Survey firms, power-line inspectors and university field labs buy their equipment from a specialist catalogue and fly it from the back of a van, often with one person. They need a battery-powered heavy-lift quadcopter drone with landing legs and a stabilised day and thermal camera. They also want to hang their own instruments on it. Those already clamp to a pair of 12 mm rails at 155 mm centres, so the drone must offer the same rails.

The crew works from rough ground or a small pad, in light rain and in frost. They must be able to change batteries and pack the drone by hand. The camera must see from the horizon to straight down with nothing of the aircraft in the picture.

| Need | Target or limit |
|---|---|
| Volume | 200 a year |
| Payload, camera and mount included | 10 kg |
| Take-off mass (the crews' licence class) | 25 kg at most |
| Hovering with the camera alone | 50 min |
| Hovering at full take-off mass | 20 min |
| Size in flight, rotor circles included | 1.8 x 1.8 m at most |
| Packed, without tools | no piece over 1.4 x 0.6 x 0.3 m |
| Free height under the payload rails | 300 mm at least |
| Camera pan | 130 degrees to each side of the nose |
| Hard landing | twice the full weight, shared by the legs |
| Weather | IP43, -25 to 38 °C |
| Cost | 9,000 euros to build; 40,000 euros of tooling in all |

# The design

### What 25 kg leaves for the aircraft

Ten kilograms of payload leave 15 kg for airframe and batteries. The camera and its mount take about 1.1 kg of the payload, so everyday flights are budgeted at 16.1 kg.

Two cases size the structure:
- **Peak lift:** 42 kg in all, 1.68 times full weight, or 103 N a rotor.
- **Hard landing:** 2 x 25 x 9.81 / 4 = 123 N a foot.

### Filling the 1.8 m square

| Choice | Taken | Alternative, and why it loses |
|---|---|---|
| Rotor size | 762 mm | 600 mm needs 27% more ideal power for the same lift. 850 mm also fits the square and needs 10% less, but takes a longer fuselage and heavier motors: about 2.7 N m for 25 kg asks for 3.4 rated, to keep the same margin |
| Breaking down | two plug-in arms with two rotors each | four folding arms need four locked hinges, with power leads bending in each |
| Batteries | two packs in parallel | one large pack fills the middle, where the electronics sit, and its failure drops the aircraft |
| Legs | retracting | fixed legs stand in the camera's picture |
| Fuselage | phenolic laminate box tube | a carbon box is stiffer, but needs its own lay-up tooling |

The rotors stand 816 mm apart lengthwise and 876 mm across, so their circles cover 1,578 x 1,638 mm.

The fuselage is 876 x 144 x 86 mm with a 2 mm wall. Even with all its load in the middle, peak lift bends it by 206 N x 0.408 m = 84 N m, and a hard landing by 245 N x 0.553 m = 136 N m. At the battery openings the larger is about 12 MPa, or some 36 with a notch factor of 3 at their corners. Phenolic laminate breaks at 60 or more, so it is strong enough in bending, and it serves the cost target. The openings weaken it more in twist. Four pegs under each battery lid therefore tie the edges of the opening together. Twist from a landing on one foot is still to be worked out.

### An arm that one person can unplug

A milled core slides between channel liners in each fuselage end, with 0.1 mm of height play. The feet stand 145 mm beyond the cross tube's axis, so a hard landing puts 2 x 123 x 0.145 = 36 N m into this joint. Over 67 mm long rails that is about 0.8 kN at each end, which the liners pass to the side walls.

A sprung 6 mm pin reaches 4.2 mm into the core from each side, the last 1.2 mm of it below the floor of the groove that it enters by. One person cannot hold out both pins and draw the arm as well, so a spring wire holds each pulled pin open.

The cross tubes are carbon, 30 mm outside and 27 inside. Where they leave the core, peak lift bends them by 103 x 0.372 = 38 N m and a hard landing by 123 x 0.56 = 69 N m, or 76 MPa. Two M4 screws per pod enter a bonded insert and stop a landing from twisting the motor out of upright.

### Legs that stand without their gears

Each leg stands 23 degrees past plumb in its plane of swing. Weight drives it outward, and a 4 mm dowel takes that at its stop: 23 N m / 22.6 mm = 1.0 kN. A sprung 5 mm bolt locks the leg against side loads, and a solenoid draws it before the leg rises. The 22:44 gears only move the leg.

Raised legs overlap under the belly, so they must rise in turn.

### Torque on each axis

| Axis | Needs | Has |
|---|---|---|
| Rotor at 25 kg, about 3,000 rpm | 2.4 N m (estimate) | 3.0 rated, 4 peak |
| Leg, held level | 0.14 N m | 0.7 rated at the pivot |
| Camera tilt, 0.4 kg held 5 mm off balance | 0.02 N m | 0.15 rated |

The outrunners drive the propellers directly. Each blade folds on a 6 mm shoulder screw held in both hub and cap. At peak speed, about 3,900 rpm, a 72 g blade pulls 0.072 x 0.16 x 408² = 1.9 kN, or 23 MPa across its 83 mm² root. Bending by lift, the notch at the hinge hole and fatigue come on top, and must be reckoned before release.

### Hanging payload and camera

Two milled brackets hold the rails 67 mm under the belly. With 10 kg in mid-span, a hard landing puts 98 N on each 12 x 9 mm carbon rail: 98 x 298 / 4 = 7.3 N m, or 63 MPa.

The three-axis mount hangs on four hollow silicone dampers. At 3 N/mm each under about 0.85 kg they give 19 Hz, below the rotors' 40 Hz and more. The controller box cannot pass the upper plate, and so catches the camera if the dampers tear.

### Power and leads

The packs hold 2 x 16 Ah x 44.4 V = 1,421 Wh. The 170 A peak gives 85 A per arm plug, whose contacts are rated at 90 A. With the packs run down to 42 V it is 2 x 4 x 408 / 0.85 / 42 = 91 A, so the speed controllers must also be set to draw no more than 45 A each. Heavy leads run beside the packs in combs, then through the cross tubes in a sleeve held by foam spacers. Motor feeds have no fuse, because a blown one would stop a rotor; the packs have their own.

Acetal guides centre each pack on a floating socket. At 45 degrees below room temperature a guide shortens by 199 x 0.00011 x 45 = 1.0 mm, so each end has 0.6 mm of play.

### Making 200 a year

| Pieces | Material | Process, and what it asks |
|---|---|---|
| Fuselage, battery carriers, avionics trays | phenolic laminate | sawn and milled; openings with round corners |
| Arm cores, pods, liners, receivers, rack brackets | aluminium 6061 | milled; rounded inside corners |
| Tube clamps, retract brackets, knuckles, hubs | aluminium 7075 | milled |
| Rail plate, damped plate, heat spreaders | aluminium 6061 | laser-cut flat |
| Camera arms and cradle | aluminium 5052 | laser-cut and bent; generous radii |
| Sector shafts; pinions | aluminium 7075; steel C45 | turned and hobbed; pinions also broached |
| Leg stems | steel 42CrMo4 | turned and ground from tempered bar |
| End covers, antenna panels, combs | ASA | printed; no tooling |
| Blades | PPS-GF40 | injection moulded; edges on the parting line |
| Feet | EPDM | moulded |
| Gaskets, fillers | foam | cut from sheet |

The tooling limit decides what is moulded: only blades, at 1,600 a year, and feet. Motors, controllers, servos, solenoids, packs, connectors, autopilot, radios, cameras and carbon tubes are bought.

### Building and servicing

1. Bond the floor frames and bulkheads into the fuselage; screw liners and latches through its walls.
2. Bring the power board in through a battery opening, then the autopilot through the hatch; the satellite receiver goes on above it.
3. Add the antenna panels, then the rack with its camera.
4. Build the arms: tubes and leads first, then open pods, then pod plates with their legs.
5. Plug in the arms, drop in the batteries and fit the propellers.

A battery comes out after about six turns on each of two knobs. A pod opens with four screws.

### Check against the brief

The model that follows lacks the thicker leg stems, the lighter milled pieces and the camera's spray protection asked for below. They hold up its release, and so do the open sums for blade roots and fuselage twist and the tests of packs and motors.

| Target | Verdict |
|---|---|
| 10 kg payload within 25 kg | Missed on present estimates. The pieces add up to about 16.6 kg with the camera, not 16.1, which leaves 9.5 kg of payload. The two packs are high-energy ones of 6.0 kg together (237 Wh/kg), as common ones of 7.2 kg would leave only 8.3; peak current, flight on one pack and frost need testing. The milled pieces must lose the other 0.5 kg and whatever thicker leg stems add, and whether they can is still to be reckoned |
| 50 min with camera | Missed. It allows 1.5 kW with an eighth of the charge left; scaled from the full-mass figure below, 16.6 kg takes 1.92 kW, or 44 min to empty and 39 min with that eighth left. 50 min would need 1,830 Wh in the same 6.0 kg of packs. Question to the buyer: will 35 min do? |
| 20 min at 25 kg | To be tested. 4 x 2.4 x 314 = 3.0 kW at the shafts, 3.55 kW at an assumed 85% efficiency: 24 min to empty, but 21 with an eighth of the charge left, too close to call on an estimated torque |
| 1.8 m square | Met: 1.58 x 1.64 m |
| Packed size, no tools | Met: an arm with legs down and blades folded is 1.26 x 0.55 x 0.22 m; the fuselage with its camera, antennas unscrewed, is 0.88 x 0.34 x 0.2 m |
| 300 mm under rails | Met: 345 mm under the rack's eyes |
| Rails 12 mm at 155 | Met: 12 mm tubes, 2 x 77.5 = 155 mm apart |
| Camera pan and view | Pan met: 150 degrees each way, with 90 of tilt. Clear view missed ahead in forward flight, and otherwise to be tested: raised legs stay above 370 mm and the lens axis is at 254. A hinged front antenna could hang down to 288, so the hinges are bonded level, which keeps the antennas above 350 mm. Their whips are 70 mm long and clear the rising legs whichever way they are turned; 88 mm would not. At hover their tips stand at least 13 degrees above the lens axis, so the widest zoom must be limited to a picture 25 degrees high. The nose dips in forward flight and lowers the tips with it: at 5 degrees they stand 13 - 5 = 8 above the axis, inside the picture's upper 12.5. The limit must therefore narrow by 2 degrees for each degree of dip, to 15 at 5, and flight tests must prove it; the radio link needs testing with level antennas. The thermal camera sits lower, at 200 mm, but its lens angle is not in the model yet and must be chosen by the same sum |
| Hard landing | Missed on rough ground. With the load shared by four legs, the bare leg tube sees 123 x sin 28° x 0.385 m = 22 N m. That is about 165 MPa in a 12 x 8 mm tube, where a 10 x 8 mm one would see 390. The 8 mm stem sees 123 x sin 28° x 0.453 m = 26 N m at its knuckle, or 520 MPa, and yields at about 900. On rough ground one foot lands first: if it takes the share of two, the stem sees 1,040 MPa and bends, and a broken leg tips the drone with its rotors turning. Stems must be thicker, with knuckles and forks to match, and drop tests at 25 kg, one foot first, must show that leg, pod and cross tube all hold, at some cost in mass |
| IP43, -25 to 38 °C | To be tested; gaskets, seals and a vent filter are in place for fuselage and pods. The camera, its encoder and the gimbal controller with its open sockets hang uncovered, and need spray covers or sealed units |
| 200 a year, cost | Not costed. Laminate, printed covers and few moulds serve it, but pieces and labour must be added up against 9,000 euros, and moulds against 40,000 |

At 25 kg the motors run at 80% of their rated torque. With a stack of 13 mm, rated at 2.2 N m, they would run 9% above it, and a burnt-out motor drops the aircraft. The stack is therefore 18 mm long, for 2.2 x 18 / 13 = 3.0 N m, and adds 88 g to each motor. Full-load flights still depend on cooling, and a run at 25 kg and 38 °C must prove the rating. The speed controllers are set to hold each motor to 4 N m, as more would overload the arm plugs. The blades are estimated to be free of flutter to 5,000 rpm; a spin test must prove it. The leg gears run open and need greasing.

design.py (build123d, millimetres) builds the pieces and their assembly, and ends with product, the parts list, where each made piece names the folder of its shop programs. Its other words: bodies: what moves as one, the first standing still; joins: how the copies of a body hold; joints: a tree, each at 0 in the pose drawn; stops: copies that meet at the end of a range; couples: gears, screws, belts and cables; springs: their two ends; cables: drawn only; order: each copy with the way it comes from, and how far; show: about six seconds of the product at work; bends: pressed aside as the other moves; carries: the load of its use; yearly: how many are made in a year; spec: the ratings, loads, sizes and flows of such a product; drives: what moves each axis; tools: tool points with their payload; balances: it walks, flies, swims or balances. Part 1 of 4:

FILE: design.py
"""Heavy-lift H-frame quadcopter: plug-in arms, retracting legs, folding propellers, camera gimbal."""
import math
from bisect import bisect
from collections import defaultdict
from functools import cache

from build123d import *


# Airframe. The nose is at -x; an arm's own x points away from the middle.
ARM_X, POD_Y, ARM_Z = 408, 438, 465
HULL_L, HULL_W, HULL_H, HULL_R = 876, 144, 86, 6
HULL_WALL = 2
BELLY, ROOF = ARM_Z - HULL_H / 2, ARM_Z + HULL_H / 2
FLOOR = BELLY + HULL_WALL
ROOM_W, ROOM_H, ROOM_R = HULL_W - 2 * HULL_WALL, HULL_H - 2 * HULL_WALL, HULL_R - HULL_WALL
MOUTH = HULL_L / 2 - ARM_X
TUBE_D, TUBE_BORE, TUBE_START, TUBE_L = 30, 27, 20, 368
TUBE_SLOT = 34
FILLER_T, FILLER_END, FILLER_SQUEEZE = 3, 20, 0.3
CLEAR = {3: 3.4, 4: 4.5}
PITCH = {3: 0.5, 4: 0.7, 5: 0.8}

# Arm core and its seat in the fuselage
# Four rails of the core run in two channel liners, which carry lift and the legs' moment to the side walls
LINER_T, LINER_FLANGE, LINER_BEVEL, BULKHEAD_T, GLUE_GAP = 4, 3, 2.5, 6, 0.1
CORE_L, CORE_PLAY, CORE_FIT, CORE_WALL, CORE_FLOOR, CORE_LEAD, CORE_R, CORE_POCKET_R = 40, 0.2, 0.1, 2, 4, 2, 2.5, 6.5
LINER_H = ROOM_H - 2 * GLUE_GAP
CORE_W, CORE_H = ROOM_W - 2 * (LINER_T + CORE_PLAY), LINER_H - 2 * LINER_FLANGE - CORE_FIT
HORN_L, HORN_FROM = 27, 27
RIB_T, RIB_LIP = 8, 2
CLAMP_GAP, CLAMP_R, CLAMP_EAR, CLAMP_SCREW = 0.5, 18.5, 7, 22
CLAMP_Y = (TUBE_START + RIB_T / 2, CORE_W / 2 - RIB_T / 2)
DOWEL_D, DOWEL_L, DOWEL_PROUD, DOWEL_HOLE = 5, 8, 3, 4.98
PLUG_W, PLUG_H, PLUG_SCREW, PLUG_FLANGE, CONTACT_D = 20, 36, 28, 2, 5.5
# A foam ring seals the contacts and presses the core against its latch pins
PLUG_GASKET, PLUG_GASKET_W, PLUG_GASKET_T, PLUG_GASKET_SINK = (31, 47), 3.5, 3, 2.2
# Arm and battery sockets float 0.5 each way on shoulder screws
FLOAT_SHOULDER, FLOAT_HOLE, FLOAT_LIFT, FLOAT_THREAD_L = 4, 5, 0.2, 3.5

# End covers
COVER_L, COVER_FACE_W, COVER_FACE_H, COVER_GAP, PRINT_WALL = 34, 118, 55, 0.3, 2
COVER_POSTS = [(y, z) for y in (-23, 23) for z in (-33, 33)]
COVER_POST_D, COVER_SCREW_SINK = 8.6, 6
VENTS, VENT_AT, VENT_L, VENT_SLANT = [(-41, 24), (0, 35), (41, 24)], 15, 12, 22
FILTER_T = 3

# Arm latches
RECEIVER_T, RECEIVER_H, RECEIVER_HALF, RECEIVER_RIB, RECEIVER_TIP, RECEIVER_TAIL, TAIL_W = 3, 14.5, 32, 23, 26, -58, 20
RECEIVER_SCREWS = [(x, side * y) for x, y in ((19, 28), (-17, 25)) for side in (-1, 1)]
LATCH_X, LATCH_D, LATCH_HOLE, LATCH_BITE, LATCH_NOSE, LATCH_TRAVEL = -28, 6, 6.3, 4.2, 0.3, 4.6
LATCH_COLLAR_D, LATCH_COLLAR_T, LATCH_STEM, LATCH_PLAY, SPRING_ROOM = 9, 1, 5, 0.1, 7.5
SPRING_D, SPRING_WIRE, LATCH_GUIDE, RELIEF, RELIEF_R = 8, 0.6, 6.4, 0.9, 1.55
RAMP_ANGLE, RAMP_DEPTH, RAMP_R = 25, 4.6, 6
LATCH_REACH, SPRING_SEAT, COLLAR_ROOM = HULL_WALL + LINER_T + CORE_PLAY + LATCH_BITE, LATCH_COLLAR_T - HULL_WALL, LATCH_COLLAR_D + 0.5
# A pulled tab stays against its shoulder and cannot be turned; while it stands proud, its pin is out
TAB_SEAT, TAB_W, TAB_L, TAB_T = 9, 13.4, 28, 6
WELL_L, WELL_FLOOR = 9, 6
# Hold-open: a spring wire in each side of the core presses on the latch pin's flank with 5 N. When the tab is pulled, it springs over 2 across the hole
# and the pin rests on it, so the two latches are opened one after the other. The wire leaves with the arm; as the arm goes home, the pin slides
# along the floor of the recess, pushes the wire aside and drops into its hole.
HOLD_WIRE, HOLD_SPAN, HOLD_LEG, HOLD_BEND_R, HOLD_KINK, HOLD_KINK_R, HOLD_FREE, HOLD_TOE_IN, HOLD_GRIP = 1, 64, 6, 2, 3, 8, 10, 4, 0.3
HOLD_RECESS, HOLD_RECESS_AT, HOLD_DEPTH, HOLD_LANE, HOLD_HOLE, HOLD_RELIEF = (72, 7), 3, 1.1, 8, 1.2, (4.4, 1.6)

# Battery bays; a bay's own x points away from the middle
BAY_X, BAY_PLAY = 193, 1
CARRIER_L, CARRIER_W, CARRIER_T, CARRIER_CORNER = 266, 152, 3, (18, 11)
GROOVE, GROOVE_W, GROOVE_DEPTH, CARRIER_FOAM = (262, 124), 3, 1.4, 2
# Four pegs let each carrier close the fuselage's section against twist
PEGS, PEG_D, PEG_H, PEG_LEAD, PEG_HOLE = [(x, y) for x in (-112, 112) for y in (-44, 44)], 8, 3, 0.8, 8.2
KNOB_X, KNOB_D, KNOB_H = 120, 10, 5.5
KNOB_SEAL_D, KNOB_SEAL_CORD, KNOB_SEAL_GAP = 6, 1, 0.8
KNOB_THREAD, KNOB_NECK, KNOB_NECK_L, NUT_L, NUT_W, NUT_T, NUT_THREAD_L = 4, 3, 8, 20, 10, 7, 4
PACK_L, PACK_W, PACK_H, PACK_INSERT = 198, 112, 73.5, 6
PACK_SCREWS = [(90, y) for y in (-45, -15, 15, 45)] + [(-90, y) for y in (-45, 45)]
PACK_PLUG_X, PACK_PLUG_L, PACK_PLUG_W, PACK_CONTACT_Y, SOCKET_H, SOCKET_FLANGE, SOCKET_SCREW_Y = -106.5, 14, 40, 7, 24, 3, 26
PACK_CONTACT_D, SPIGOT, SPIGOT_H, NOSE_H = 7, (11, 35), 14, 50
BAY_L, BAY_W = PACK_L + 2 * BAY_PLAY, PACK_W + 2 * BAY_PLAY
FRAME_T, FRAME_FROM, FRAME_TO, FRAME_BAR = 4, -119, 137, 12
GUIDE_L, GUIDE_W, GUIDE_H, GUIDE_FOOT, GUIDE_Y, GUIDE_SCREW_X, GUIDE_PLAY, GUIDE_LEAD = 210, 17, 26, 6, 50, 84, 0.3, 2.5
GUIDE_GAP, GUIDE_SPINE = 150, 5
GUIDE_END_PLAY = 0.6  # the acetal shortens in frost, and still takes a warm pack
# Combs keep the leads beside the packs; each lead's diameter and height
COMB_X, COMB_T, COMB_W, COMB_FROM, COMB_TO, CHANNEL = 60, 5, 12, 452, 502, 64
LEADS = {"low": (3, 457), "minus": (6, 465), "plus": (6, 475), "light": (3, 484), "signal": (4, 491), "radio": (2, 497.5)}

# Avionics stack
STACK = [(x, y) for x in (-30, 30) for y in (-30, 30)]
HATCH_L, HATCH_W = 88, 100
BOARD_L, BOARD_W, BOARD_T, BOARD_POST, TRAY_POST, DECK_POST = 152, 108, 2, 10, 20, 50
BOARD_WAY = 13
# Rests under the board's corners take the push of its plugs
BOARD_RESTS, REST_D = [(x, y) for x in (-66, 66) for y in (-38, 38)], 8
BOARD_Z = FLOOR + BOARD_POST
TRAY_L, TRAY_W, TRAY_T, TRAY_CABLE_X = 84, 96, 2, 32
TRAY_Z = BOARD_Z + BOARD_T + TRAY_POST
DECK_Z = TRAY_Z + TRAY_T + DECK_POST
PILOT_MOUNTS = [(x, y) for x in (-16, 16) for y in (-40, 40)]
GNSS_SCREWS = [(0, -18), (0, 18)]
# Hollow silicone balls, diameter and wall: the gimbal rides at 19 Hz and the autopilot at 20, under the rotors' 40 to 67
BUFFER, PILOT_DAMPER, BUFFER_H, BUFFER_THREAD_L = (15, 1.5), (12, 0.6), 10, 3
# Screw terminals for the ring lugs lie under the hatch. The front bay is the rear one turned round, so its poles change sides.
PAD_X, TERMINAL_W, LUG_Z, ARM_PADS = 40.5, 12, 7, {"plus": -27, "minus": -43}
PACK_PADS = {1: {"plus": -11, "minus": 3}, -1: {"plus": 3, "minus": -11}}
RAIL_PLUGS, RAIL_PLUG_Y = {"7V4 front": -43, "5V A": -15, "5V B": 15, "7V4 rear": 45, "12V": 66}, 49
MONITOR_PLUG, STOP_PLUG = (0, -48), (68, -22)

# Top cover
TOP_L, TOP_W, TOP_FACE_L, TOP_FACE_W, TOP_H, TOP_LIP, GASKET_T, GASKET_SHEET = 106, 120, 84, 104, 13, 1, 3.4, 5

# Antenna panels
PANEL_X, PANEL_L, PANEL_W, PANEL_T, PANEL_SINK = 353, 70, 112, 7, 2
PANEL_SCREWS = [(x, side * y) for x, y in ((-28.5, 30), (ARM_X - CORE_L - BULKHEAD_T / 2 - PANEL_X, 22)) for side in (-1, 1)]
PANEL_WINDOW_X, PANEL_WINDOW_L, PANEL_WINDOW_W, SENSOR_ROOM = -8.5, 31, 92, 18
SMA_X, SMA_Y, SMA_D, SMA_FLOOR, FRONT_BOSS, REAR_BOSS = 5, 38, 6.35, 2.5, 31, 10  # SMA: 1/4-36 in a 6.5 hole
SENSOR_X, SENSOR_D, BUTTON_BOSS = 2, 12, 13
RADIO_X, RADIO_SCREW_Y, SPREADER_T, SMA_ROOM, SMA_FLATS, SMA_HOLE = -14.5, 18, 2, 10, 8, 6.5
ANTENNA_GAP, ANTENNA_KNEE, WHIP_L = 3.5, 29.5, 70  # a level whip of 70 clears the rising legs whichever way it is turned

# Payload rack and ring; the rails are the common 12 mm at 155 centres
RAIL_D, RAIL_Y, RAIL_DROP, RAIL_L = 12, 77.5, 67, 316
RAIL_Z = BELLY - RAIL_DROP
RACK_X, RACK_T, RACK_BAR, RACK_HALF, RACK_LEG, RACK_EYE, RACK_SCREWS = 149, 12, 8, 62, 12, 10, (-36, 0, 36)
RAIL_SEAT = RAIL_D + 2 * GLUE_GAP  # the rails are bonded in their eyes with epoxy
RING_R, RING_W, RING_T, RING_HUB_R, RING_HUB_H, RING_LUG_H = 49, 11, 5, 19, 12, 14
PAYLOAD_THREAD, PAYLOAD_HOLE, PAYLOAD_BARREL, PAYLOAD_NUT_T = 12, 12.5, 11, 2.5  # M12 x 1 panel socket
PAYLOAD_WELL, PAYLOAD_SEAT, PAYLOAD_PLUG_H = 26, 2, 24

# Pods; a pod's own -y points along the cross tube to the fuselage
POD_R, POD_LOW, POD_WAIST, POD_TOP, POD_TAPER = 48, -18.5, 6, 18, 18
POD_ROOM_R, POD_UPPER_R, POD_CEILING, POD_FILLET = 45, 42.5, 14.5, 5.5
SEAL_D, SEAL_CORD, SEAL_GAP = 92, 1.5, 1.2
NECK_HALF, NECK_Y = 17.2, 49.5  # square neck between drum and sleeve
SLEEVE_R, SLEEVE_Y, SLEEVE_FILLET = 17, 100, 6.5
LUG_X, LUG_Y, LUG_R, LUG_HALF, LUG_SEAT = 20.5, (76, 92), 4, 5, 4.5
TUBE_SCREW, TUBE_SCREW_Y, TUBE_SCREW_SEAT, TUBE_SCREW_HOLE, TUBE_SCREW_SPOT = 4, 84, 16.5, 4.2, 8.5
# The tube screws end inside a bonded insert, whose smooth window passes the loom and its plug
INSERT_L, INSERT_WINDOW, INSERT_BEVEL = 16, (21, 14), 0.5
# A braided sleeve holds the pod's four leads together, and foam spacers keep it in the middle of the tube
LOOM_D, LOOM_BORE, LOOM_FROM, LOOM_TO = 11, 10, 34, POD_Y - POD_R
SPACER_T, SPACER_SQUEEZE, SPACER_Y = 6, 0.5, (40, 185, 330)
SLIT_W, SLIT_SAW_R, SLIT_END, SLIT_IN = 1, 25, 72, 13.5
PLATE_R, PLATE_T = POD_R, 2.5
PLATE_SCREWS = [(side * 42 * math.cos(math.radians(23)), end * 42 * math.sin(math.radians(23))) for side in (-1, 1) for end in (-1, 1)]
ESC_X, ESC_L, ESC_W, ESC_H, ESC_SCREW_Y = -18.5, 52, 30, 15, 18
ESC_PLUG, ESC_PLUG_IN, SUPPLY_PLUG_Y, PHASE_PLUG_Y, LEG_PLUG, LEG_PLUG_AT = (16, 10, 13), 4, 17, -10, (8, 16, 5), (28, 2)
PHASE_Y, PHASE_HOLE, PHASE_RING, GROMMET_AT = -32, 12, 2.7, (10, 35)

# Motors and propellers
MOTOR_R, MOTOR_H, MOTOR_SEAT, MOTOR_BAND = 43.5, 36, 40, (9.4, 28)
BASE_SLOT_Z, BASE_SLOT_H = (4.2, 7.2), 1.4
MOTOR_BOLTS, MOTOR_PILOT, PILOT_L, PROP_BOLTS, PROP_PILOT = 20, 20, 1.5, 10, 10  # bolt circle radii and pilots
STATOR_R, MOTOR_SHAFT, BEARING_D, BEARING_W, BEARING_Z = 40, 12, 24, 6, (3, 23)
PROP_R, HINGE_X, HUB_W, HUB_L, HUB_T, HUB_BLOCK, HUB_CAP_T = 381, 30, 28, 78, 10, 32, 5
ROOT_R, ROOT_T, ROOT_FLAT, BLADE_FOLD = 12, 6, 14, 90
# The bushed root lies between wide washers that fill the fork, on a bolt whose shoulder stands in both hub and cap; a sunk wave spring gives the hinge its friction
PTFE_D, PTFE_T, HINGE_PLAY, WAVE_D, WAVE_GAP, ROOT_BUSH_D = 18, 1, 0.15, 10, 1.9, 10
SHOULDER_D, SHOULDER_L, BOLT_THREAD_L, HUB_SINK = 6, 15, 5, 3
HUB_H = HUB_T + ROOT_T + 2 * PTFE_T + HINGE_PLAY
SHOULDER_SEAT = SHOULDER_L - (HUB_H - HUB_T) - (HUB_CAP_T - HUB_SINK)
# Together the rotors lift 25 kg at about 3,000 rpm and 2.4 N m each, and 42 kg at their peak of 4 N m. The blades are free of flutter to 5,000 rpm.
# From the hinge outward: x, leading and trailing edge across, their heights, thickness, land at both edges, arch of the underside
BLADE = [(ROOT_FLAT, ROOT_R, -ROOT_R, 0, 0, ROOT_T, ROOT_T, 0), (26, 13, -16, 0.5, -2, 5.5, 3, 0.2), (42, 17, -28, 1.5, -9, 5, 1.1, 1.1),
         (60, 22, -39, 2, -15.5, 4.6, 0.9, 2), (100, 22, -37, 2, -12, 4.3, 0.9, 2.1), (160, 20, -32, 2, -7.8, 3.7, 0.9, 1.9),
         (230, 16, -26, 2, -4.5, 2.9, 0.9, 1.6), (300, 11, -19, 2, -2, 2, 0.9, 1.2), (338, 7, -15, 2, -0.7, 1.6, 0.9, 0.8),
         (PROP_R - HINGE_X, 0, -13, 1.3, -0.2, 1.3, 0.9, 0.4)]
AEROFOIL = ((0, 0, 0), (0.1, 0.66, 0.42), (0.33, 1, 0.97), (0.66, 0.68, 0.82), (1, 0, 0))  # share of the chord, of the thickness and of the arch

# Retracts. A bracket's own x points outward along the cross tube, y up the leg's plane, z along the pivot.
PIVOT, LEG_TILT, LEG_SPLAY, LEG_OFFSET, LEG_SWING = (15, -8, -38.5), 17, 23, 7, 113
PIVOT_DROP = POD_LOW - PLATE_T - PIVOT[2]
BRACKET_HALF, FORK_HALF, FORK_ROOF, ARCH_R, WINDOW_R, BRACKET_SCREWS = 11, 7.1, 12.5, 28, 12, (-22, -11, 17)
CHEEK_HOLES, CHEEK_HOLE_D = [(-9, 9), (6, 9)], 3.4
PIVOT_D, BUSH_D, CROSS_PIN, STOP_PIN, STOP_HOLE, STOP_AT = 6, 8, 2, 4, 3.98, 21.5
KNUCKLE_R, KNUCKLE_T, KNUCKLE_L, STEM_FROM, STEM_TO, STEM_D = 12, 12, 32, 9, 100, 8
CROSS_PIN_L, CROSS_PIN_ROOM = 16, 3
# Down-lock: a spring shoots a bolt into the knuckle, so side loads pass the gears by; a solenoid in the pod draws it before the leg rises
LOCK_D, LOCK_HOLE, LOCK_BITE, LOCK_STROKE, LOCK_THREAD, LOCK_PITCH, LOCK_NECK, LOCK_BODY_D, LOCK_BODY_L = 5, 5.3, 3.5, 4, 8, 0.75, 11.5, 13, 24
# The bolt's armature and the pole are cones; a driver on the pod plate switches the coil
LOCK_CONE_L, LOCK_CONE_D, LOCK_DRIVER, LOCK_DRIVER_AT = 4.5, 1.2, (16, 9, 4), (-5, 33)
# The lock's shoulder is tightened on a square seat, the top of a boss that rises from the bracket through the pod plate
LOCK_SEAT, LOCK_BOSS_D, LOCK_BOSS_PLAY, LOCK_FLATS, LOCK_FLATS_L = FORK_ROOF + LOCK_NECK, 13, 0.6, 11, 5
LOCK_BOSS_AT = (LOCK_SEAT * math.cos(math.radians(LEG_TILT)) - PIVOT_DROP) * math.tan(math.radians(LEG_TILT)) / 2
LEG_D, LEG_FROM, FERRULE_D, FERRULE_L, FERRULE_LIP = 12, 53, 14, 15, 2
FOOT_D, FOOT_L, FOOT_SOLE, FOOT_R, FOOT_GRIP = 15, 17, 4, 3.5, 0.6
MODULE, PINION_TEETH, SECTOR_TEETH, SECTOR_SPAN, BACKLASH, SECTOR_MID = 0.8, 22, 44, 17, 0.08, 55
SECTOR_T, SECTOR_AT, SECTOR_HUB_R, COLLAR_D, PINION_T = 4, 20.5, 7, 12, 5
SPLINE_D, SPLINE_TEETH, SPLINE_DEPTH, SPLINE_IN, SPLINE_PLAY = 5.9, 25, 0.25, 3.5, 0.08
SERVO_AT, SERVO_L, SERVO_W, SERVO_END, SERVO_UP, SERVO_DOWN, SERVO_HOLES, SERVO_EAR = (24, -11), 30, 13, 7, 8, 22, 37, 2
SERVO_MID = SERVO_L / 2 - SERVO_END
LEG_LEAN = math.cos(math.radians(LEG_TILT)) * math.cos(math.radians(LEG_SPLAY))
LEG_L = (ARM_Z + PIVOT[2] + LEG_OFFSET * math.sin(math.radians(LEG_SPLAY)) * math.cos(math.radians(LEG_TILT))
         - (FOOT_D / 2 - FOOT_R) * math.sqrt(1 - LEG_LEAN ** 2) - FOOT_R) / LEG_LEAN + FOOT_R
LEG_TUBE_L = LEG_L - FOOT_SOLE - LEG_FROM

# Gimbal. Its own x is the line of sight, its origin the crossing of the three axes.
GIMBAL_Z, GIMBAL_HEADING, GIMBAL_PLATE_T, YOKE_T, YOKE_W, CRADLE_T = 232, 223, 2, 4, 20, 3
GRIP_X, GRIP_R, GRIP_T, GRIP_EAR, GRIP_HALF, GRIP_SCREW = 45, 9, 10, 19, 6, 14
DAMPERS = [(x, y) for x in (-40, 40) for y in (-42, 42)]
BOX_POSTS, BOX_POST_L, BOX_SCREW_Y = [(x, y) for x in (-20, 20) for y in (-18, 18)], 40, 15
POST_ROOM = 15
RAIL_PLATE_Z = RAIL_Z + GRIP_HALF
DAMPED_Z = RAIL_PLATE_Z - BUFFER_H - GIMBAL_PLATE_T
LID_Z = DAMPED_Z + GIMBAL_PLATE_T + BOX_POST_L
GIMBAL_MOTOR_R, GIMBAL_MOTOR_L, GIMBAL_BOLTS, GIMBAL_BORE = 17.5, 27, 11, 8
PAN_DROP = DAMPED_Z - GIMBAL_MOTOR_L - GIMBAL_Z
ROLL_X, TILT_Y, PAN_BEND, ROLL_BEND = -81, -44, 16, 6
CRADLE_FROM, CRADLE_TO, CRADLE_SEAT, CRADLE_TOP, CRADLE_WALL = -32, 36, -17, 42, (-30, 24)
CAMERA_R, CAMERA_Z, CAMERA_SCREW_X, THERMAL_H, THERMAL_CORE = 36, 22, -6, 24, 21
WALL_HOLE, TRIM_HOLES, TRIM_DEPTH = (0, 36), [(-12, 10), (8, 10)], 4
THERMAL_SCREWS = [(x, y) for x in (-24, 28) for y in (-32, 32)]
ENCODER_SCREWS, THERMAL_LEAD = [(-8, 18), (8, 18)], (-14, -22)
IMU, IMU_Y, IMU_SCREW_X = (20, 12, 6), 22, 6
LOOSE_PLUG = (58, -43, 338)

UP, DOWN = (Align.CENTER, Align.CENTER, Align.MIN), (Align.CENTER, Align.CENTER, Align.MAX)
LOW = (Align.MIN, Align.CENTER)


def polar(radius, degrees):
    return radius * math.cos(math.radians(degrees)), radius * math.sin(math.radians(degrees))


def ring_of(radius, count, first=0):
    return [polar(radius, first + 360 * k / count) for k in range(count)]


def along_leg(across, up):
    """A point given square to the leg and along it, in the bracket's coordinates."""
    return tuple(Vector(across, up).rotate(Axis.Z, LEG_SPLAY))[:2]


def corners(sketch, inside):
    """The sharp inside (or outside) corners of a sketch."""
    face, found = sketch.faces()[0], []
    for vertex in face.vertices():
        share = sum(face.is_inside(Vector(vertex) + Vector(*p)) for p in ring_of(0.05, 24, 1))
        if share > 13 if inside else share < 11:
            found.append(vertex)
    return found


def bore(diameter, depth):
    """A flat-bottomed hole, down from each current location."""
    Cylinder(diameter / 2, depth, align=DOWN, mode=Mode.SUBTRACT)


def tapped(size, depth):
    """A blind thread, with its tap drill going four pitches deeper."""
    bore(size, depth)
    bore(size - PITCH[size], depth + 4 * PITCH[size])


def drilled(diameter, depth):
    """A blind hole that ends in the drill's point."""
    bore(diameter, depth)
    with Locations((0, 0, -depth)):
        Cone(0, diameter / 2, 0.3 * diameter, align=DOWN, mode=Mode.SUBTRACT)


def lead_in(diameter, size=0.4):
    Cone(diameter / 2, diameter / 2 + size, size, align=DOWN, mode=Mode.SUBTRACT)


def holes(points, diameter):
    with Locations(*points):
        Circle(diameter / 2, mode=Mode.SUBTRACT)


def at(x=0, y=0, z=0, up=(0, 0, 1), along=None):
    """A place whose own z points along up."""
    return Plane((x, y, z), x_dir=along, z_dir=up).location


def on(points, z, up=(0, 0, 1)):
    return [at(x, y, z, up) for x, y in points]


UNDER, EAST, WEST, NORTH, SOUTH = (0, 0, -1), (1, 0, 0), (-1, 0, 0), (0, 1, 0), (0, -1, 0)


# ---------------------------------------------------------------- fuselage

@cache
def make_fuselage():
    with BuildPart() as hull:
        with BuildSketch(Plane.YZ):
            RectangleRounded(HULL_W, HULL_H, HULL_R)
            RectangleRounded(ROOM_W, ROOM_H, ROOM_R, mode=Mode.SUBTRACT)
        extrude(amount=HULL_L / 2, both=True)
        with BuildSketch():
            RectangleRounded(HATCH_L, HATCH_W, 8)
            with Locations((-BAY_X, 0), (BAY_X, 0)):
                RectangleRounded(BAY_L, BAY_W, 6)
                with Locations((-KNOB_X, 0), (KNOB_X, 0)):
                    Circle(CLEAR[KNOB_THREAD] / 2)
                with Locations(*PEGS):
                    Circle(PEG_HOLE / 2)
            # Only the inner end of a bay passes the pack's nose: turned round, a pack stands on the roof
            with Locations(*[(end * (BAY_X - PACK_L / 2), 0) for end in (-1, 1)]):
                RectangleRounded(PACK_PLUG_L - PACK_L - 2 * (PACK_PLUG_X - BAY_PLAY), PACK_PLUG_W + 2 * BAY_PLAY, 6)
        extrude(amount=HULL_H, mode=Mode.SUBTRACT)
        with BuildSketch():
            Circle(PAYLOAD_THREAD / 2 + 1)
            with Locations(*STACK, *[(end * (PANEL_X + x), y) for end in (-1, 1) for x, y in PANEL_SCREWS]):
                Circle(CLEAR[3] / 2)
            with Locations(*[(end * RACK_X, y) for end in (-1, 1) for y in RACK_SCREWS]):
                Circle(CLEAR[4] / 2)
            with Locations(*[(end * (PANEL_X + PANEL_WINDOW_X), 0) for end in (-1, 1)]):
                RectangleRounded(PANEL_WINDOW_L, PANEL_WINDOW_W, 6)
            with Locations(*[(end * (PANEL_X + SENSOR_X), 0) for end in (-1, 1)]):
                Circle(SENSOR_ROOM / 2)
        extrude(amount=-HULL_H, mode=Mode.SUBTRACT)
        with BuildSketch(Plane.XZ):
            for end in (-1, 1):
                with Locations((end * (ARM_X + MOUTH), 0)):
                    SlotCenterToCenter(2 * MOUTH, TUBE_SLOT)
                with Locations((end * (ARM_X + LATCH_X), 0)):
                    Circle(COLLAR_ROOM / 2)
                with Locations(*[(end * (ARM_X + x), z) for x, z in RECEIVER_SCREWS]):
                    Circle(CLEAR[3] / 2)
        extrude(amount=HULL_W, both=True, mode=Mode.SUBTRACT)
    return hull.part


@cache
def make_side_liner():
    """A channel; its own z points from the wall into the fuselage."""
    with BuildPart() as liner:
        with BuildSketch() as outline:
            with Locations((-CORE_L, 0)):
                Rectangle(CORE_L + MOUTH - 1, LINER_H, align=LOW)
            with Locations((MOUTH, 0)):
                SlotCenterToCenter(2 * MOUTH, TUBE_SLOT, mode=Mode.SUBTRACT)
            fillet(outline.vertices().group_by(Axis.X)[-1].sort_by_distance((0, 0))[:2], 2)
            holes(RECEIVER_SCREWS, 3)
            holes([(LATCH_X, 0)], LATCH_D + LATCH_PLAY)
        extrude(amount=LINER_T)
        with BuildSketch(Plane.XY.offset(LINER_T)) as flanges:
            with Locations(*[(-CORE_L, side * (LINER_H - LINER_FLANGE) / 2) for side in (-1, 1)]):
                Rectangle(CORE_L + MOUTH - 1, LINER_FLANGE, align=LOW)
            chamfer(flanges.vertices().group_by(Axis.X)[-1].sort_by_distance((0, 0, LINER_T))[:2], 1)
        extrude(amount=RIB_T)
        chamfer(liner.edges().group_by(Axis.Z)[0].filter_by(Axis.X).sort_by(SortBy.LENGTH)[-2:], LINER_BEVEL)
    return liner.part


@cache
def make_bulkhead():
    with BuildPart() as bulkhead:
        with BuildSketch():
            RectangleRounded(ROOM_W - 2 * GLUE_GAP, ROOM_H - 2 * GLUE_GAP, ROOM_R)
            RectangleRounded(PLUG_W + 3, PLUG_H + 3, 3.5, mode=Mode.SUBTRACT)
            with Locations((-41, 3), (41, 3)):
                RectangleRounded(46, 63, 6, mode=Mode.SUBTRACT)
            holes([(0, -PLUG_SCREW), (0, PLUG_SCREW)], 3)
        extrude(amount=BULKHEAD_T)
        with Locations(*[at(y, GLUE_GAP - ROOM_H / 2, BULKHEAD_T / 2, SOUTH) for _, y in PANEL_SCREWS[2:]]):
            tapped(3, 6.5)
    return bulkhead.part


@cache
def make_latch_receiver():
    with BuildPart() as receiver:
        with BuildSketch() as flange:
            half = [(RECEIVER_TIP, RECEIVER_HALF), (-19, RECEIVER_HALF), (-42, TAIL_W / 2 + 4), (RECEIVER_TAIL, TAIL_W / 2 + 1)]
            Polygon(*half, *[(x, -y) for x, y in reversed(half)], align=None)
            fillet(flange.vertices().filter_by(lambda v: v.X != -42), 3)
            fillet(corners(flange, True), 8)
        extrude(amount=RECEIVER_T)
        with BuildSketch() as rib:
            Circle(RECEIVER_RIB)
            Rectangle(RECEIVER_TIP, 2 * RECEIVER_RIB, align=LOW)
            with Locations((RECEIVER_TAIL + 6, 0)):
                Rectangle(-RECEIVER_TAIL - 6, TAIL_W, align=LOW)
            fillet(corners(rib, True), 3.5)
            fillet(rib.vertices().group_by(Axis.X)[0], 3)
        extrude(amount=RECEIVER_H)
        with BuildSketch():
            with Locations((MOUTH, 0)):
                SlotCenterToCenter(2 * MOUTH, TUBE_SLOT)
            with Locations(*RECEIVER_SCREWS):
                Circle(CLEAR[3] / 2)
            with Locations((LATCH_X, 0)):
                Circle((LATCH_STEM + LATCH_PLAY) / 2)
        extrude(amount=RECEIVER_H, mode=Mode.SUBTRACT)
        with Locations((LATCH_X, 0, TAB_SEAT)):
            Box(TAB_W + 0.6, 2 * RECEIVER_HALF, RECEIVER_H, align=UP, mode=Mode.SUBTRACT)
        # A finger well behind the tab
        with Locations((LATCH_X - (TAB_W + 0.6 + WELL_L) / 2, 0, WELL_FLOOR)):
            Box(WELL_L, 2 * RECEIVER_HALF, RECEIVER_H, align=UP, mode=Mode.SUBTRACT)
        with Locations(at(LATCH_X, 0, 0, UNDER)):
            bore(COLLAR_ROOM, SPRING_ROOM)
    return receiver.part


# The pins are PTFE-coated and greased
LATCH_PIN_R, LATCH_TOP = LATCH_D / 2 - 0.03, TAB_SEAT + 0.2
LATCH_PIN = [(0, -LATCH_REACH), (LATCH_PIN_R - LATCH_NOSE, -LATCH_REACH), (LATCH_PIN_R, LATCH_NOSE - LATCH_REACH), (LATCH_PIN_R, -HULL_WALL), (LATCH_COLLAR_D / 2, -HULL_WALL),
             (LATCH_COLLAR_D / 2, SPRING_SEAT), (LATCH_GUIDE / 2, SPRING_SEAT), (LATCH_GUIDE / 2, SPRING_ROOM - LATCH_TRAVEL),
             (LATCH_STEM / 2, SPRING_ROOM - LATCH_TRAVEL), (LATCH_STEM / 2, LATCH_TOP), (RELIEF_R, LATCH_TOP),
             (RELIEF_R, LATCH_TOP + RELIEF), (2, LATCH_TOP + RELIEF), (2, LATCH_TOP + TAB_T - 0.5), (1.5, LATCH_TOP + TAB_T), (0, LATCH_TOP + TAB_T)]


def turned(profile):
    """A round piece from its half section (radius, height)."""
    with BuildPart() as piece:
        with BuildSketch(Plane.XZ):
            Polygon(*profile, align=None)
        revolve(axis=Axis.Z)
    return piece.part


@cache
def make_latch_pin():
    return turned(LATCH_PIN)


@cache
def make_sleeve(outside, inside, length):
    with BuildPart() as sleeve:
        with BuildSketch():
            Circle(outside / 2)
            Circle(inside / 2, mode=Mode.SUBTRACT)
        extrude(amount=length)
    return sleeve.part


@cache
def make_latch_spring():
    return make_sleeve(SPRING_D, SPRING_D - 2 * SPRING_WIRE, SPRING_ROOM - SPRING_SEAT)


@cache
def make_latch_tab():
    with BuildPart() as tab:
        with BuildSketch():
            RectangleRounded(TAB_W, TAB_L, 3)
            holes([(0, 0)], 4)
        extrude(amount=TAB_T)
    return tab.part


# From the latch pin's axis: the wire's kink, where it touches the pin, and its two legs
HOLD_APEX = LATCH_PIN_R + HOLD_WIRE / 2
HOLD_ENDS = HOLD_APEX + HOLD_SPAN / 2 * math.tan(math.radians(HOLD_KINK / 2))
HOLD_PATH = [(HOLD_ENDS, -HOLD_SPAN / 2, -HOLD_LEG), (HOLD_ENDS, -HOLD_SPAN / 2, 0), (HOLD_APEX, 0, 0), (HOLD_ENDS, HOLD_SPAN / 2, 0), (HOLD_ENDS, HOLD_SPAN / 2, -HOLD_LEG)]


@cache
def make_hold_open_wire():
    """A staple, as it lies against the pin. Its legs toe in, and grip the core between their two holes."""
    with BuildPart() as wire:
        with BuildLine():
            FilletPolyline(*HOLD_PATH, radius=(HOLD_BEND_R, HOLD_KINK_R, HOLD_BEND_R))
        with BuildSketch(Plane(HOLD_PATH[0])):
            Circle(HOLD_WIRE / 2)
        sweep()
    return wire.part


FRAME_M3 = ([(x, y) for x in (-GUIDE_SCREW_X, GUIDE_SCREW_X) for y in (-GUIDE_Y, GUIDE_Y)] + [(PACK_PLUG_X, y) for y in (-SOCKET_SCREW_Y, SOCKET_SCREW_Y)]
            + [(PANEL_X + x - BAY_X, y) for x, y in PANEL_SCREWS[:2]])
FRAME_M4 = [(RACK_X - BAY_X, y) for y in RACK_SCREWS]


@cache
def make_floor_frame():
    with BuildPart() as frame:
        with BuildSketch():
            with Locations((FRAME_FROM, 0)):
                RectangleRounded(FRAME_TO - FRAME_FROM, 2 * GUIDE_Y + FRAME_BAR, 6, align=LOW)
            for start, end in ((PACK_PLUG_X + 8, RACK_X - BAY_X - 8), (RACK_X - BAY_X + 8, FRAME_TO - 11)):
                with Locations((start, 0)):
                    RectangleRounded(end - start, 2 * GUIDE_Y - FRAME_BAR + 2, 6, align=LOW, mode=Mode.SUBTRACT)
            holes(FRAME_M3, 3)
            holes(FRAME_M4, 4)
        extrude(amount=FRAME_T)
    return frame.part


GUIDE_EDGE, GUIDE_POCKET, GUIDE_R = -FRAME_BAR / 2, (PACK_L + 2 * GUIDE_END_PLAY, PACK_W + 2 * GUIDE_PLAY), 4


@cache
def make_battery_guide():
    """Two ramped corners on a spine: they centre the pack both ways before its contacts meet."""
    with BuildPart() as guide:
        with BuildSketch():
            with Locations((0, GUIDE_EDGE)):
                Rectangle(GUIDE_L, GUIDE_W, align=(Align.CENTER, Align.MIN))
        extrude(amount=GUIDE_H)
        for z, flare in ((GUIDE_FOOT, 0), (GUIDE_H - GUIDE_LEAD, 0), (GUIDE_H, GUIDE_LEAD)):
            with BuildSketch(Plane((0, -GUIDE_Y, z))):
                RectangleRounded(*inset(GUIDE_POCKET, -flare), GUIDE_R + flare)
        loft(ruled=True, mode=Mode.SUBTRACT)
        with Locations((0, 0, GUIDE_SPINE)):
            Box(GUIDE_GAP, 2 * GUIDE_W, GUIDE_H, align=UP, mode=Mode.SUBTRACT)
        with Locations((-GUIDE_SCREW_X, 0, GUIDE_FOOT), (GUIDE_SCREW_X, 0, GUIDE_FOOT)):
            CounterBoreHole(CLEAR[3] / 2, 3.25, 3)
    return guide.part


@cache
def make_cable_comb():
    """Its own x points from the wall to the pack, y up; each lead is pushed in through a narrow throat."""
    with BuildPart() as comb:
        with BuildSketch():
            Rectangle(COMB_W, COMB_TO - COMB_FROM, align=(Align.MIN, Align.MIN))
            for diameter, z in LEADS.values():
                with Locations((ROOM_W / 2 - CHANNEL, z - COMB_FROM)):
                    Circle(diameter / 2 + 0.3, mode=Mode.SUBTRACT)
                    Rectangle(COMB_W, 0.75 * diameter, align=LOW, mode=Mode.SUBTRACT)
        extrude(amount=COMB_T / 2, both=True)
    return comb.part


def carrier_band(room=0):
    """The groove round the carrier's underside, or with room at both sides its gasket."""
    with BuildSketch() as band:
        for by, mode in ((room, Mode.ADD), (GROOVE_W - room, Mode.SUBTRACT)):
            RectangleRounded(*inset(GROOVE, by), 6 - by, mode=mode)
    return band.sketch


@cache
def make_carrier_gasket():
    with BuildPart() as gasket:
        extrude(carrier_band(0.3), CARRIER_FOAM)
    return gasket.part


@cache
def make_battery_carrier():
    """Both hands lift it by its long edges, which reach over the fuselage's round ones. Threads in it keep the knobs captive."""
    with BuildPart() as carrier:
        with BuildSketch() as outline:
            ends = [(CARRIER_L / 2, CARRIER_W / 2 - CARRIER_CORNER[1]), (CARRIER_L / 2 - CARRIER_CORNER[0], CARRIER_W / 2)]
            half = ends + [(-x, y) for x, y in reversed(ends)]
            Polygon(*half, *[(-x, -y) for x, y in half], align=None)
            fillet(outline.vertices(), 4)
            holes(PACK_SCREWS, CLEAR[3])
            holes([(-KNOB_X, 0), (KNOB_X, 0)], KNOB_THREAD)
        extrude(amount=CARRIER_T)
        extrude(carrier_band(), GROOVE_DEPTH, mode=Mode.SUBTRACT)
        with Locations(*PEGS):
            Cylinder(PEG_D / 2, PEG_H, align=DOWN)
        chamfer(carrier.edges().group_by(Axis.Z)[0], PEG_LEAD)
    return carrier.part


KNOB_L = CARRIER_T + HULL_WALL + NUT_T
KNOB_TURNS = math.ceil(KNOB_L / PITCH[KNOB_THREAD])
KNOB = [(0, -KNOB_L), (KNOB_THREAD / 2 - 0.5, -KNOB_L), (KNOB_THREAD / 2, 0.5 - KNOB_L), (KNOB_THREAD / 2, -KNOB_NECK_L), (KNOB_NECK / 2, -KNOB_NECK_L),
        (KNOB_NECK / 2, 0), (KNOB_SEAL_D / 2 + 0.1, 0), (KNOB_SEAL_D / 2 + 0.1, KNOB_SEAL_GAP), (KNOB_D / 2, KNOB_SEAL_GAP),
        (KNOB_D / 2, KNOB_H - 0.5), (KNOB_D / 2 - 0.5, KNOB_H), (0, KNOB_H)]


@cache
def make_carrier_knob():
    return turned(KNOB)


@cache
def make_carrier_nut():
    with BuildPart() as nut:
        with BuildSketch():
            RectangleRounded(NUT_W, NUT_L, 2)
            holes([(0, 0)], KNOB_THREAD)
        extrude(amount=NUT_T)
        with Locations((0, 0, NUT_T)):
            bore(CLEAR[KNOB_THREAD], NUT_T - NUT_THREAD_L)
    return nut.part


@cache
def make_power_board():
    with BuildPart() as board:
        with BuildSketch():
            RectangleRounded(BOARD_L, BOARD_W, 3)
            holes(STACK, 3.2)
            holes([(0, 0)], BOARD_WAY)
        extrude(amount=BOARD_T)
    return board.part


@cache
def make_avionics_tray():
    with BuildPart() as tray:
        with BuildSketch():
            RectangleRounded(TRAY_L, TRAY_W, 8)
            holes(STACK + PILOT_MOUNTS + GNSS_SCREWS, CLEAR[3])
            with Locations((-TRAY_CABLE_X, 0), (TRAY_CABLE_X, 0)):
                SlotOverall(36, 12, rotation=90, mode=Mode.SUBTRACT)
        extrude(amount=TRAY_T)
    return tray.part


def faceted(base, face, lip, height, base_r, face_r):
    """A cap with a short upright lip and four sloping sides."""
    with BuildPart() as cap:
        for z, size, radius in ((0, base, base_r), (lip, base, base_r), (height, face, face_r)):
            with BuildSketch(Plane.XY.offset(z)):
                RectangleRounded(*size, radius)
        loft(ruled=True)
    return cap.part


def inset(size, by):
    return size[0] - 2 * by, size[1] - 2 * by


TOP_SEAT = DECK_Z + TRAY_T - ROOF - GASKET_T


@cache
def make_top_cover():
    base, face = (TOP_L, TOP_W), (TOP_FACE_L, TOP_FACE_W)
    with BuildPart() as cover:
        add(faceted(base, face, TOP_LIP, TOP_H, 4, 3))
        add(faceted(inset(base, 5), inset(face, 1), TOP_LIP + 2, TOP_H - PRINT_WALL, 2, 2), mode=Mode.SUBTRACT)
        with Locations(*[(x, y, TOP_SEAT) for x, y in STACK]):
            Cylinder(5, TOP_H - TOP_SEAT - 1, align=UP)
        with Locations(*[(x, y, TOP_H) for x, y in STACK]):
            CounterBoreHole(CLEAR[3] / 2, 3.2, TOP_H - TOP_SEAT - 3)
    return cover.part


@cache
def make_cover_gasket():
    with BuildPart() as gasket:
        with BuildSketch():
            RectangleRounded(TOP_L, TOP_W, 4)
            RectangleRounded(TOP_L - 10, TOP_W - 10, 2, mode=Mode.SUBTRACT)
        extrude(amount=GASKET_SHEET)
    return gasket.part


SMA_AT, RADIO_SCREWS = [(SMA_X, -SMA_Y), (SMA_X, SMA_Y)], [(RADIO_X, -RADIO_SCREW_Y), (RADIO_X, RADIO_SCREW_Y)]


@cache
def make_heat_spreader():
    """It lies between belly and antenna panel, and carries the radio's heat to the skin."""
    with BuildPart() as plate:
        with BuildSketch():
            RectangleRounded(PANEL_L, PANEL_W, 6)
            holes(PANEL_SCREWS + RADIO_SCREWS, CLEAR[3])
            holes(SMA_AT, SMA_ROOM)
            holes([(SENSOR_X, 0)], SENSOR_D + 0.4)
        extrude(amount=SPREADER_T)
    return plate.part


def antenna_panel(boss, boss_top, boss_foot, middle):
    """Its own z points down from the belly."""
    size = (PANEL_L, PANEL_W)
    with BuildPart() as panel:
        with Locations((0, 0, SPREADER_T)):
            add(faceted(size, inset(size, 2), 1, PANEL_T - SPREADER_T, 6, 4))
        with Locations(*[(SMA_X, y, PANEL_T) for y in (-SMA_Y, SMA_Y)]):
            Cone(boss_foot / 2, boss_top / 2, boss - PANEL_T, align=UP)
        if middle > PANEL_T:
            with Locations((SENSOR_X, 0, PANEL_T)):
                Cone(14, 9, middle - PANEL_T, align=UP)
        # A hexagon keeps each SMA socket from turning
        with BuildSketch():
            with Locations(*SMA_AT):
                RegularPolygon(SMA_FLATS / 2 + 0.25, 6, major_radius=False)
        extrude(amount=boss - SMA_FLOOR, mode=Mode.SUBTRACT)
        with Locations(*on(SMA_AT, boss)):
            bore(SMA_HOLE, boss)
        with Locations((SENSOR_X, 0, middle)):
            bore(SENSOR_D + 0.4, middle)
        with Locations(*[(x, y, PANEL_T) for x, y in PANEL_SCREWS + RADIO_SCREWS]):
            CounterBoreHole(CLEAR[3] / 2, 3.2, PANEL_SINK)
    return panel.part


@cache
def make_front_panel():
    return antenna_panel(FRONT_BOSS, 16, 22, PANEL_T)


@cache
def make_rear_panel():
    return antenna_panel(REAR_BOSS, 16, 24, BUTTON_BOSS)


@cache
def make_payload_ring():
    """Its own z points down from the belly."""
    with BuildPart() as ring:
        with BuildSketch() as web:
            Circle(RING_R)
            Circle(RING_R - RING_W, mode=Mode.SUBTRACT)
            Circle(RING_HUB_R + 1)
            for angle in (0, 90):
                Rectangle(2 * RING_R - RING_W, 10, rotation=angle)
            fillet(corners(web, True), 3.5)
            holes(STACK, CLEAR[3])
        extrude(amount=RING_T)
        Cylinder(RING_HUB_R, RING_HUB_H, align=UP)
        with BuildSketch():
            with PolarLocations(RING_R - RING_W / 2 - 0.5, 3, 90, 270):
                RectangleRounded(8, 18, 2)
        extrude(amount=RING_LUG_H)
        with Locations((0, 0, RING_HUB_H)):
            bore(PAYLOAD_WELL, RING_HUB_H - PAYLOAD_SEAT)
            bore(PAYLOAD_HOLE, RING_HUB_H)
    return ring.part

@cache
def make_rack_bracket():
    knee, eye = Vector(RACK_HALF - RACK_LEG / 2, 0), Vector(RAIL_Y, -RAIL_DROP)
    with BuildPart() as bracket:
        with BuildSketch() as outline:
            Rectangle(2 * RACK_HALF, RACK_BAR, align=(Align.CENTER, Align.MAX))
            for side in (-1, 1):
                leg = [(p.X + shift * RACK_LEG / 2, p.Y) for p, shift in ((knee, 1), (knee, -1), (eye, -1), (eye, 1))]
                Polygon(*[(side * x, y) for x, y in leg][::side], align=None)
                with Locations((side * eye.X, eye.Y)):
                    Circle(RACK_EYE)
            fillet(corners(outline, True), 3.5)
            fillet(outline.vertices().group_by(Axis.Y)[-1], 5)
            holes([(-eye.X, eye.Y), (eye.X, eye.Y)], RAIL_SEAT)
        extrude(amount=RACK_T / 2, both=True)
        top, foot = knee + (eye - knee) * 0.18, knee + (eye - knee) * 0.76
        for face in (Plane.XY.offset(RACK_T / 2), Plane.XY.offset(3 - RACK_T / 2)):
            with BuildSketch(face):
                for side in (-1, 1):
                    SlotCenterPoint((side * (top.X + foot.X) / 2, (top.Y + foot.Y) / 2), (side * top.X, top.Y), 6.6)
            extrude(amount=-3, mode=Mode.SUBTRACT)
        with Locations(*[at(x, 0, 0, NORTH) for x in RACK_SCREWS]):
            bore(CLEAR[4], RACK_BAR)
        with Locations(*[at(side * (eye.X + RACK_EYE), eye.Y, 0, (side, 0, 0)) for side in (-1, 1)]):
            bore(3, RACK_EYE)
        with Locations(*[at(x, eye.Y, side * RACK_T / 2, (0, 0, side)) for x in (-eye.X, eye.X) for side in (-1, 1)]):
            lead_in(RAIL_SEAT)
    return bracket.part


# ---------------------------------------------------------------- arms

RAMP_L = RAMP_DEPTH / math.tan(math.radians(RAMP_ANGLE))
DOWEL_SEAT = DOWEL_PROUD - TUBE_D / 2 - DOWEL_L
HOLD_HOLES = [(end * (HOLD_SPAN + HOLD_GRIP + HOLD_HOLE - HOLD_WIRE) / 2, LATCH_X + HOLD_ENDS) for end in (-1, 1)]


@cache
def make_arm_core():
    """Its own z points out of the fuselage, x along the cross tube."""
    inner = TUBE_START - RIB_LIP
    with BuildPart() as core:
        with BuildSketch(Plane.XY.offset(-CORE_L)):
            RectangleRounded(CORE_W, CORE_H, CORE_R)
        extrude(amount=CORE_L + HORN_L)
        chamfer(core.edges().group_by(Axis.Z)[0], CORE_LEAD)
        with BuildSketch(Plane.XY.offset(-CLAMP_GAP)):
            Rectangle(CORE_W - 2 * RIB_T, CORE_H)
            Rectangle(CORE_W, 2 * HORN_FROM)
        extrude(amount=HORN_L + CLAMP_GAP, mode=Mode.SUBTRACT)
        bays = [(side * (CLAMP_Y[0] + CLAMP_Y[1]) / 2, 0) for side in (-1, 1)]
        with BuildSketch(Plane.XY.offset(CORE_FLOOR - CORE_L)):
            RectangleRounded(2 * inner, CORE_H - 2 * CORE_WALL, CORE_POCKET_R)
            with Locations(*bays):
                RectangleRounded(CLAMP_Y[1] - CLAMP_Y[0] - RIB_T, CORE_H - 2 * CORE_WALL, CORE_POCKET_R)
        extrude(amount=CORE_L, mode=Mode.SUBTRACT)
        with BuildSketch():
            RectangleRounded(PLUG_W + 1, PLUG_H + 1, 3.5)
            with Locations(*bays):
                RectangleRounded(22, 62, CORE_POCKET_R)
        extrude(amount=-CORE_L, mode=Mode.SUBTRACT)
        with Locations(at(CORE_W / 2, 0, 0, EAST)):
            bore(TUBE_BORE - 1, CORE_W)
        for side in (-1, 1):
            with Locations(at(side * CORE_W / 2, 0, 0, (side, 0, 0))):
                bore(TUBE_D, CORE_W / 2 - TUBE_START)
            with Locations(at(side * CORE_W / 2, 0, LATCH_X, (side, 0, 0))):
                bore(LATCH_HOLE, LATCH_BITE + 0.8)
            # The hold-open wire's recess, with a lane to it for the pin
            with BuildSketch(Plane.YZ.offset(side * CORE_W / 2)):
                with Locations((0, LATCH_X + HOLD_RECESS_AT)):
                    SlotOverall(*HOLD_RECESS)
                    Rectangle(HOLD_LANE, CORE_L, align=(Align.CENTER, Align.MAX))
            extrude(amount=-side * HOLD_DEPTH, mode=Mode.SUBTRACT)
            with Locations(*[at(side * CORE_W / 2, y, z, (side, 0, 0)) for y, z in HOLD_HOLES]):
                bore(HOLD_RELIEF[0], HOLD_DEPTH + HOLD_RELIEF[1])
                drilled(HOLD_HOLE, HOLD_DEPTH + HOLD_LEG)
            # A round-bottomed ramp lifts each latch pin
            out, along = polar(1, -RAMP_ANGLE), polar(1, 90 - RAMP_ANGLE)
            with Locations(at(side * (CORE_W / 2 - RAMP_DEPTH + RAMP_R * out[0]), 0, RAMP_R * out[1] - CORE_L, (side * along[0], 0, along[1]))):
                Cylinder(RAMP_R, 3 * RAMP_L, mode=Mode.SUBTRACT)
            with Locations((side * CLAMP_Y[1], 0, 0)):
                bore(DOWEL_HOLE, -DOWEL_SEAT)
                drilled(DOWEL_D - 0.2, 0.7 - DOWEL_SEAT)
        with BuildSketch(Plane.XY.offset(-CORE_L)):
            RectangleRounded(*inset(PLUG_GASKET, -0.3), 5.3)
        extrude(amount=PLUG_GASKET_SINK, mode=Mode.SUBTRACT)
        with Locations(*[(side * x, end * CLAMP_SCREW, -CLAMP_GAP) for side in (-1, 1) for x in CLAMP_Y for end in (-1, 1)]):
            tapped(3, 7)
        with Locations(*[at(x, y, -CORE_L, UNDER) for x, y in COVER_POSTS]):
            CounterBoreHole(CLEAR[3] / 2, 3, COVER_SCREW_SINK)
        with Locations(*[at(0, y, -CORE_L, UNDER) for y in (-PLUG_SCREW, PLUG_SCREW)]):
            bore(3, CORE_FLOOR)
    return core.part


@cache
def make_plug_gasket():
    with BuildPart() as gasket:
        with BuildSketch():
            RectangleRounded(*PLUG_GASKET, 5)
            RectangleRounded(*inset(PLUG_GASKET, PLUG_GASKET_W), 5 - PLUG_GASKET_W, mode=Mode.SUBTRACT)
        extrude(amount=PLUG_GASKET_T)
    return gasket.part


@cache
def make_slot_filler():
    """Foam on the cross tube closes the fuselage's slot round it."""
    with BuildPart() as filler:
        with BuildSketch():
            Circle(TUBE_SLOT / 2 + FILLER_SQUEEZE)
            Rectangle(FILLER_END, TUBE_SLOT + 2 * FILLER_SQUEEZE, align=LOW)
            holes([(0, 0)], TUBE_D)
        extrude(amount=FILLER_T)
    return filler.part


@cache
def make_tube_clamp():
    with BuildPart() as clamp:
        with BuildSketch() as outline:
            Circle(CLAMP_R)
            Rectangle(2 * CLAMP_EAR, 2 * CLAMP_SCREW + 8)
            with Locations((CLAMP_GAP, 0)):
                Rectangle(2 * CLAMP_R, 4 * CLAMP_R, align=(Align.MAX, Align.CENTER), mode=Mode.SUBTRACT)
            fillet(corners(outline, True), 3.2)
            Circle(TUBE_D / 2, mode=Mode.SUBTRACT)
        extrude(amount=RIB_T / 2, both=True)
        with Locations(*[at(CLAMP_EAR, y, 0, EAST) for y in (-CLAMP_SCREW, CLAMP_SCREW)]):
            bore(CLEAR[3], CLAMP_EAR)
    return clamp.part


def end_cover(vents):
    """Its own z points out of the fuselage from the cover's rim, x along the cross tube, y up."""
    base, face, reach = (HULL_W, HULL_H), (COVER_FACE_W, COVER_FACE_H), MOUTH + COVER_GAP
    outside = faceted(base, face, 2, COVER_L, HULL_R, 5)
    with BuildPart() as cover:
        add(outside)
        fillet(cover.edges().group_by(Axis.Z)[-1], 2)
        add(faceted(inset(base, 2.4), inset(face, 1.4), 2, COVER_L - PRINT_WALL, HULL_R - 2.4, 3.5), mode=Mode.SUBTRACT)
        with BuildSketch(Plane.XY.offset(-reach - CLAMP_GAP)):
            with Locations(*COVER_POSTS):
                Circle(COVER_POST_D / 2)
        extrude(amount=reach + CLAMP_GAP + 1)
        with BuildSketch(Plane.XY.offset(1)):
            for x, y in COVER_POSTS:
                SlotCenterPoint((x, 1.2 * y), (x, y), COVER_POST_D)
        posts = extrude(amount=COVER_L, mode=Mode.PRIVATE)
        add(posts & faceted(inset(base, 1), inset(face, 0.5), 2, COVER_L - 1, HULL_R - 1, 4))
        # Two tongues close the fuselage's slots behind the cross tube
        for x in (HULL_W / 2 - 2.4, -HULL_W / 2):
            with BuildSketch(Plane.YZ.offset(x)):
                Rectangle(TUBE_SLOT - 1, reach - FILLER_END, align=(Align.CENTER, Align.MAX))
            extrude(amount=2.4)
        with Locations(*[at(x, y, -reach - CLAMP_GAP, UNDER) for x, y in COVER_POSTS]):
            bore(4, 8)
        if vents:
            # The outer vents' ends follow the cover's sloping sides
            with BuildSketch(Plane.XZ.offset(COVER_FACE_H / 2 - 2)) as slots:
                for x, width in vents:
                    with Locations((x, VENT_AT)):
                        Rectangle(width, VENT_L)
                with Locations((0, VENT_AT)):
                    Trapezoid(2 * vents[-1][0] + vents[-1][1], VENT_L, 90 - VENT_SLANT, mode=Mode.INTERSECT)
                fillet(slots.vertices(), 2)
            extrude(amount=HULL_H, mode=Mode.SUBTRACT)
    return cover.part


@cache
def make_nose_cover():
    return end_cover(VENTS)


@cache
def make_tail_cover():
    return end_cover([])


@cache
def make_vent_filter():
    """Open-cell foam across the nose cover keeps spray and grit from the vents out of the fuselage."""
    with BuildPart() as pad:
        with BuildSketch():
            RectangleRounded(*inset((HULL_W, HULL_H), 2.5), HULL_R - 2.5)
            for x, y in COVER_POSTS:
                SlotCenterPoint((x, 1.2 * y), (x, y), COVER_POST_D, mode=Mode.SUBTRACT)
        extrude(amount=FILTER_T)
    return pad.part


def pod_room(radius):
    with BuildSketch() as room:
        Circle(radius)
        holes(PLATE_SCREWS, 8)
        fillet(corners(room, True) + corners(room, False), POD_FILLET)
    return room.sketch


@cache
def make_motor_pod():
    with BuildPart() as pod:
        for z, shrink in ((POD_LOW, 0), (POD_WAIST, 0), (POD_TOP, (POD_TOP - POD_WAIST) * math.tan(math.radians(POD_TAPER)))):
            with BuildSketch(Plane.XY.offset(z)) as drum:
                Circle(POD_R - shrink)
                Rectangle(2 * (NECK_HALF - shrink), NECK_Y + 10, align=(Align.CENTER, Align.MAX))
                fillet(corners(drum, True), POD_FILLET + shrink)
        loft(ruled=True)
        split(bisect_by=Plane.XZ.offset(NECK_Y), keep=Keep.BOTTOM)
        with BuildSketch(Plane.XZ.offset(NECK_Y)) as section:
            Circle(SLEEVE_R)
            Rectangle(2 * (LUG_X + LUG_R) + 2, 2 * LUG_HALF)
            fillet(corners(section, True), SLEEVE_FILLET)
        sleeve = extrude(amount=SLEEVE_Y - NECK_Y, mode=Mode.PRIVATE)
        with BuildSketch() as plan:
            Rectangle(2 * NECK_HALF, SLEEVE_Y, align=(Align.CENTER, Align.MAX))
            with Locations(*[(0, -y) for y in LUG_Y]):
                SlotCenterToCenter(2 * LUG_X, 2 * LUG_R)
            fillet(corners(plan, True), 3.2)
        add(sleeve & extrude(amount=POD_TOP, both=True, mode=Mode.PRIVATE))
        extrude(Pos(Z=POD_LOW) * pod_room(POD_ROOM_R), POD_WAIST - POD_LOW, mode=Mode.SUBTRACT)
        extrude(Pos(Z=POD_WAIST) * pod_room(POD_UPPER_R), POD_CEILING - POD_WAIST, mode=Mode.SUBTRACT)
        with BuildSketch(Plane.XY.offset(POD_LOW)):
            Circle(SLEEVE_Y)
            Circle(SEAL_D / 2, mode=Mode.SUBTRACT)
        extrude(amount=SEAL_GAP, mode=Mode.SUBTRACT)
        with Locations(at(0, -SLEEVE_Y, 0, SOUTH)):
            bore(TUBE_D + 0.05, SLEEVE_Y - (POD_Y - TUBE_START - TUBE_L))
            bore(20, SLEEVE_Y - POD_UPPER_R + 4)
            lead_in(TUBE_D + 0.05)
        with Locations(*[at(x, y, POD_LOW, UNDER) for x, y in PLATE_SCREWS]):
            tapped(3, 7)
        with Locations((0, 0, POD_TOP)):
            bore(MOTOR_PILOT + 0.1, PILOT_L + 0.3)
            lead_in(MOTOR_PILOT + 0.1)
            with Locations(*ring_of(MOTOR_BOLTS, 4, 45)):
                bore(CLEAR[4], POD_TOP - POD_CEILING)
            with Locations((0, PHASE_Y)):
                bore(PHASE_HOLE, POD_TOP - POD_CEILING)
        # A screw from above and one from below, through sleeve and tube into the insert, keep the motor upright
        with Locations(*[at(0, -TUBE_SCREW_Y, side * POD_TOP, (0, 0, side)) for side in (-1, 1)]):
            bore(TUBE_SCREW_SPOT, POD_TOP - TUBE_SCREW_SEAT)
            bore(TUBE_SCREW_HOLE, POD_TOP)
        for side in (-1, 1):
            with Locations(*[(side * LUG_X, -y, POD_TOP) for y in LUG_Y]):
                bore(6, POD_TOP - LUG_SEAT)
                bore(CLEAR[3], POD_TOP)
                bore(3, 2 * POD_TOP)
            with BuildSketch():
                with Locations((side * (SLIT_IN + SLIT_SAW_R), -SLIT_END - SLIT_SAW_R)):
                    SlotCenterToCenter(2 * SLIT_SAW_R, 2 * SLIT_SAW_R, rotation=90)
            extrude(amount=SLIT_W / 2, both=True, mode=Mode.SUBTRACT)
    return pod.part
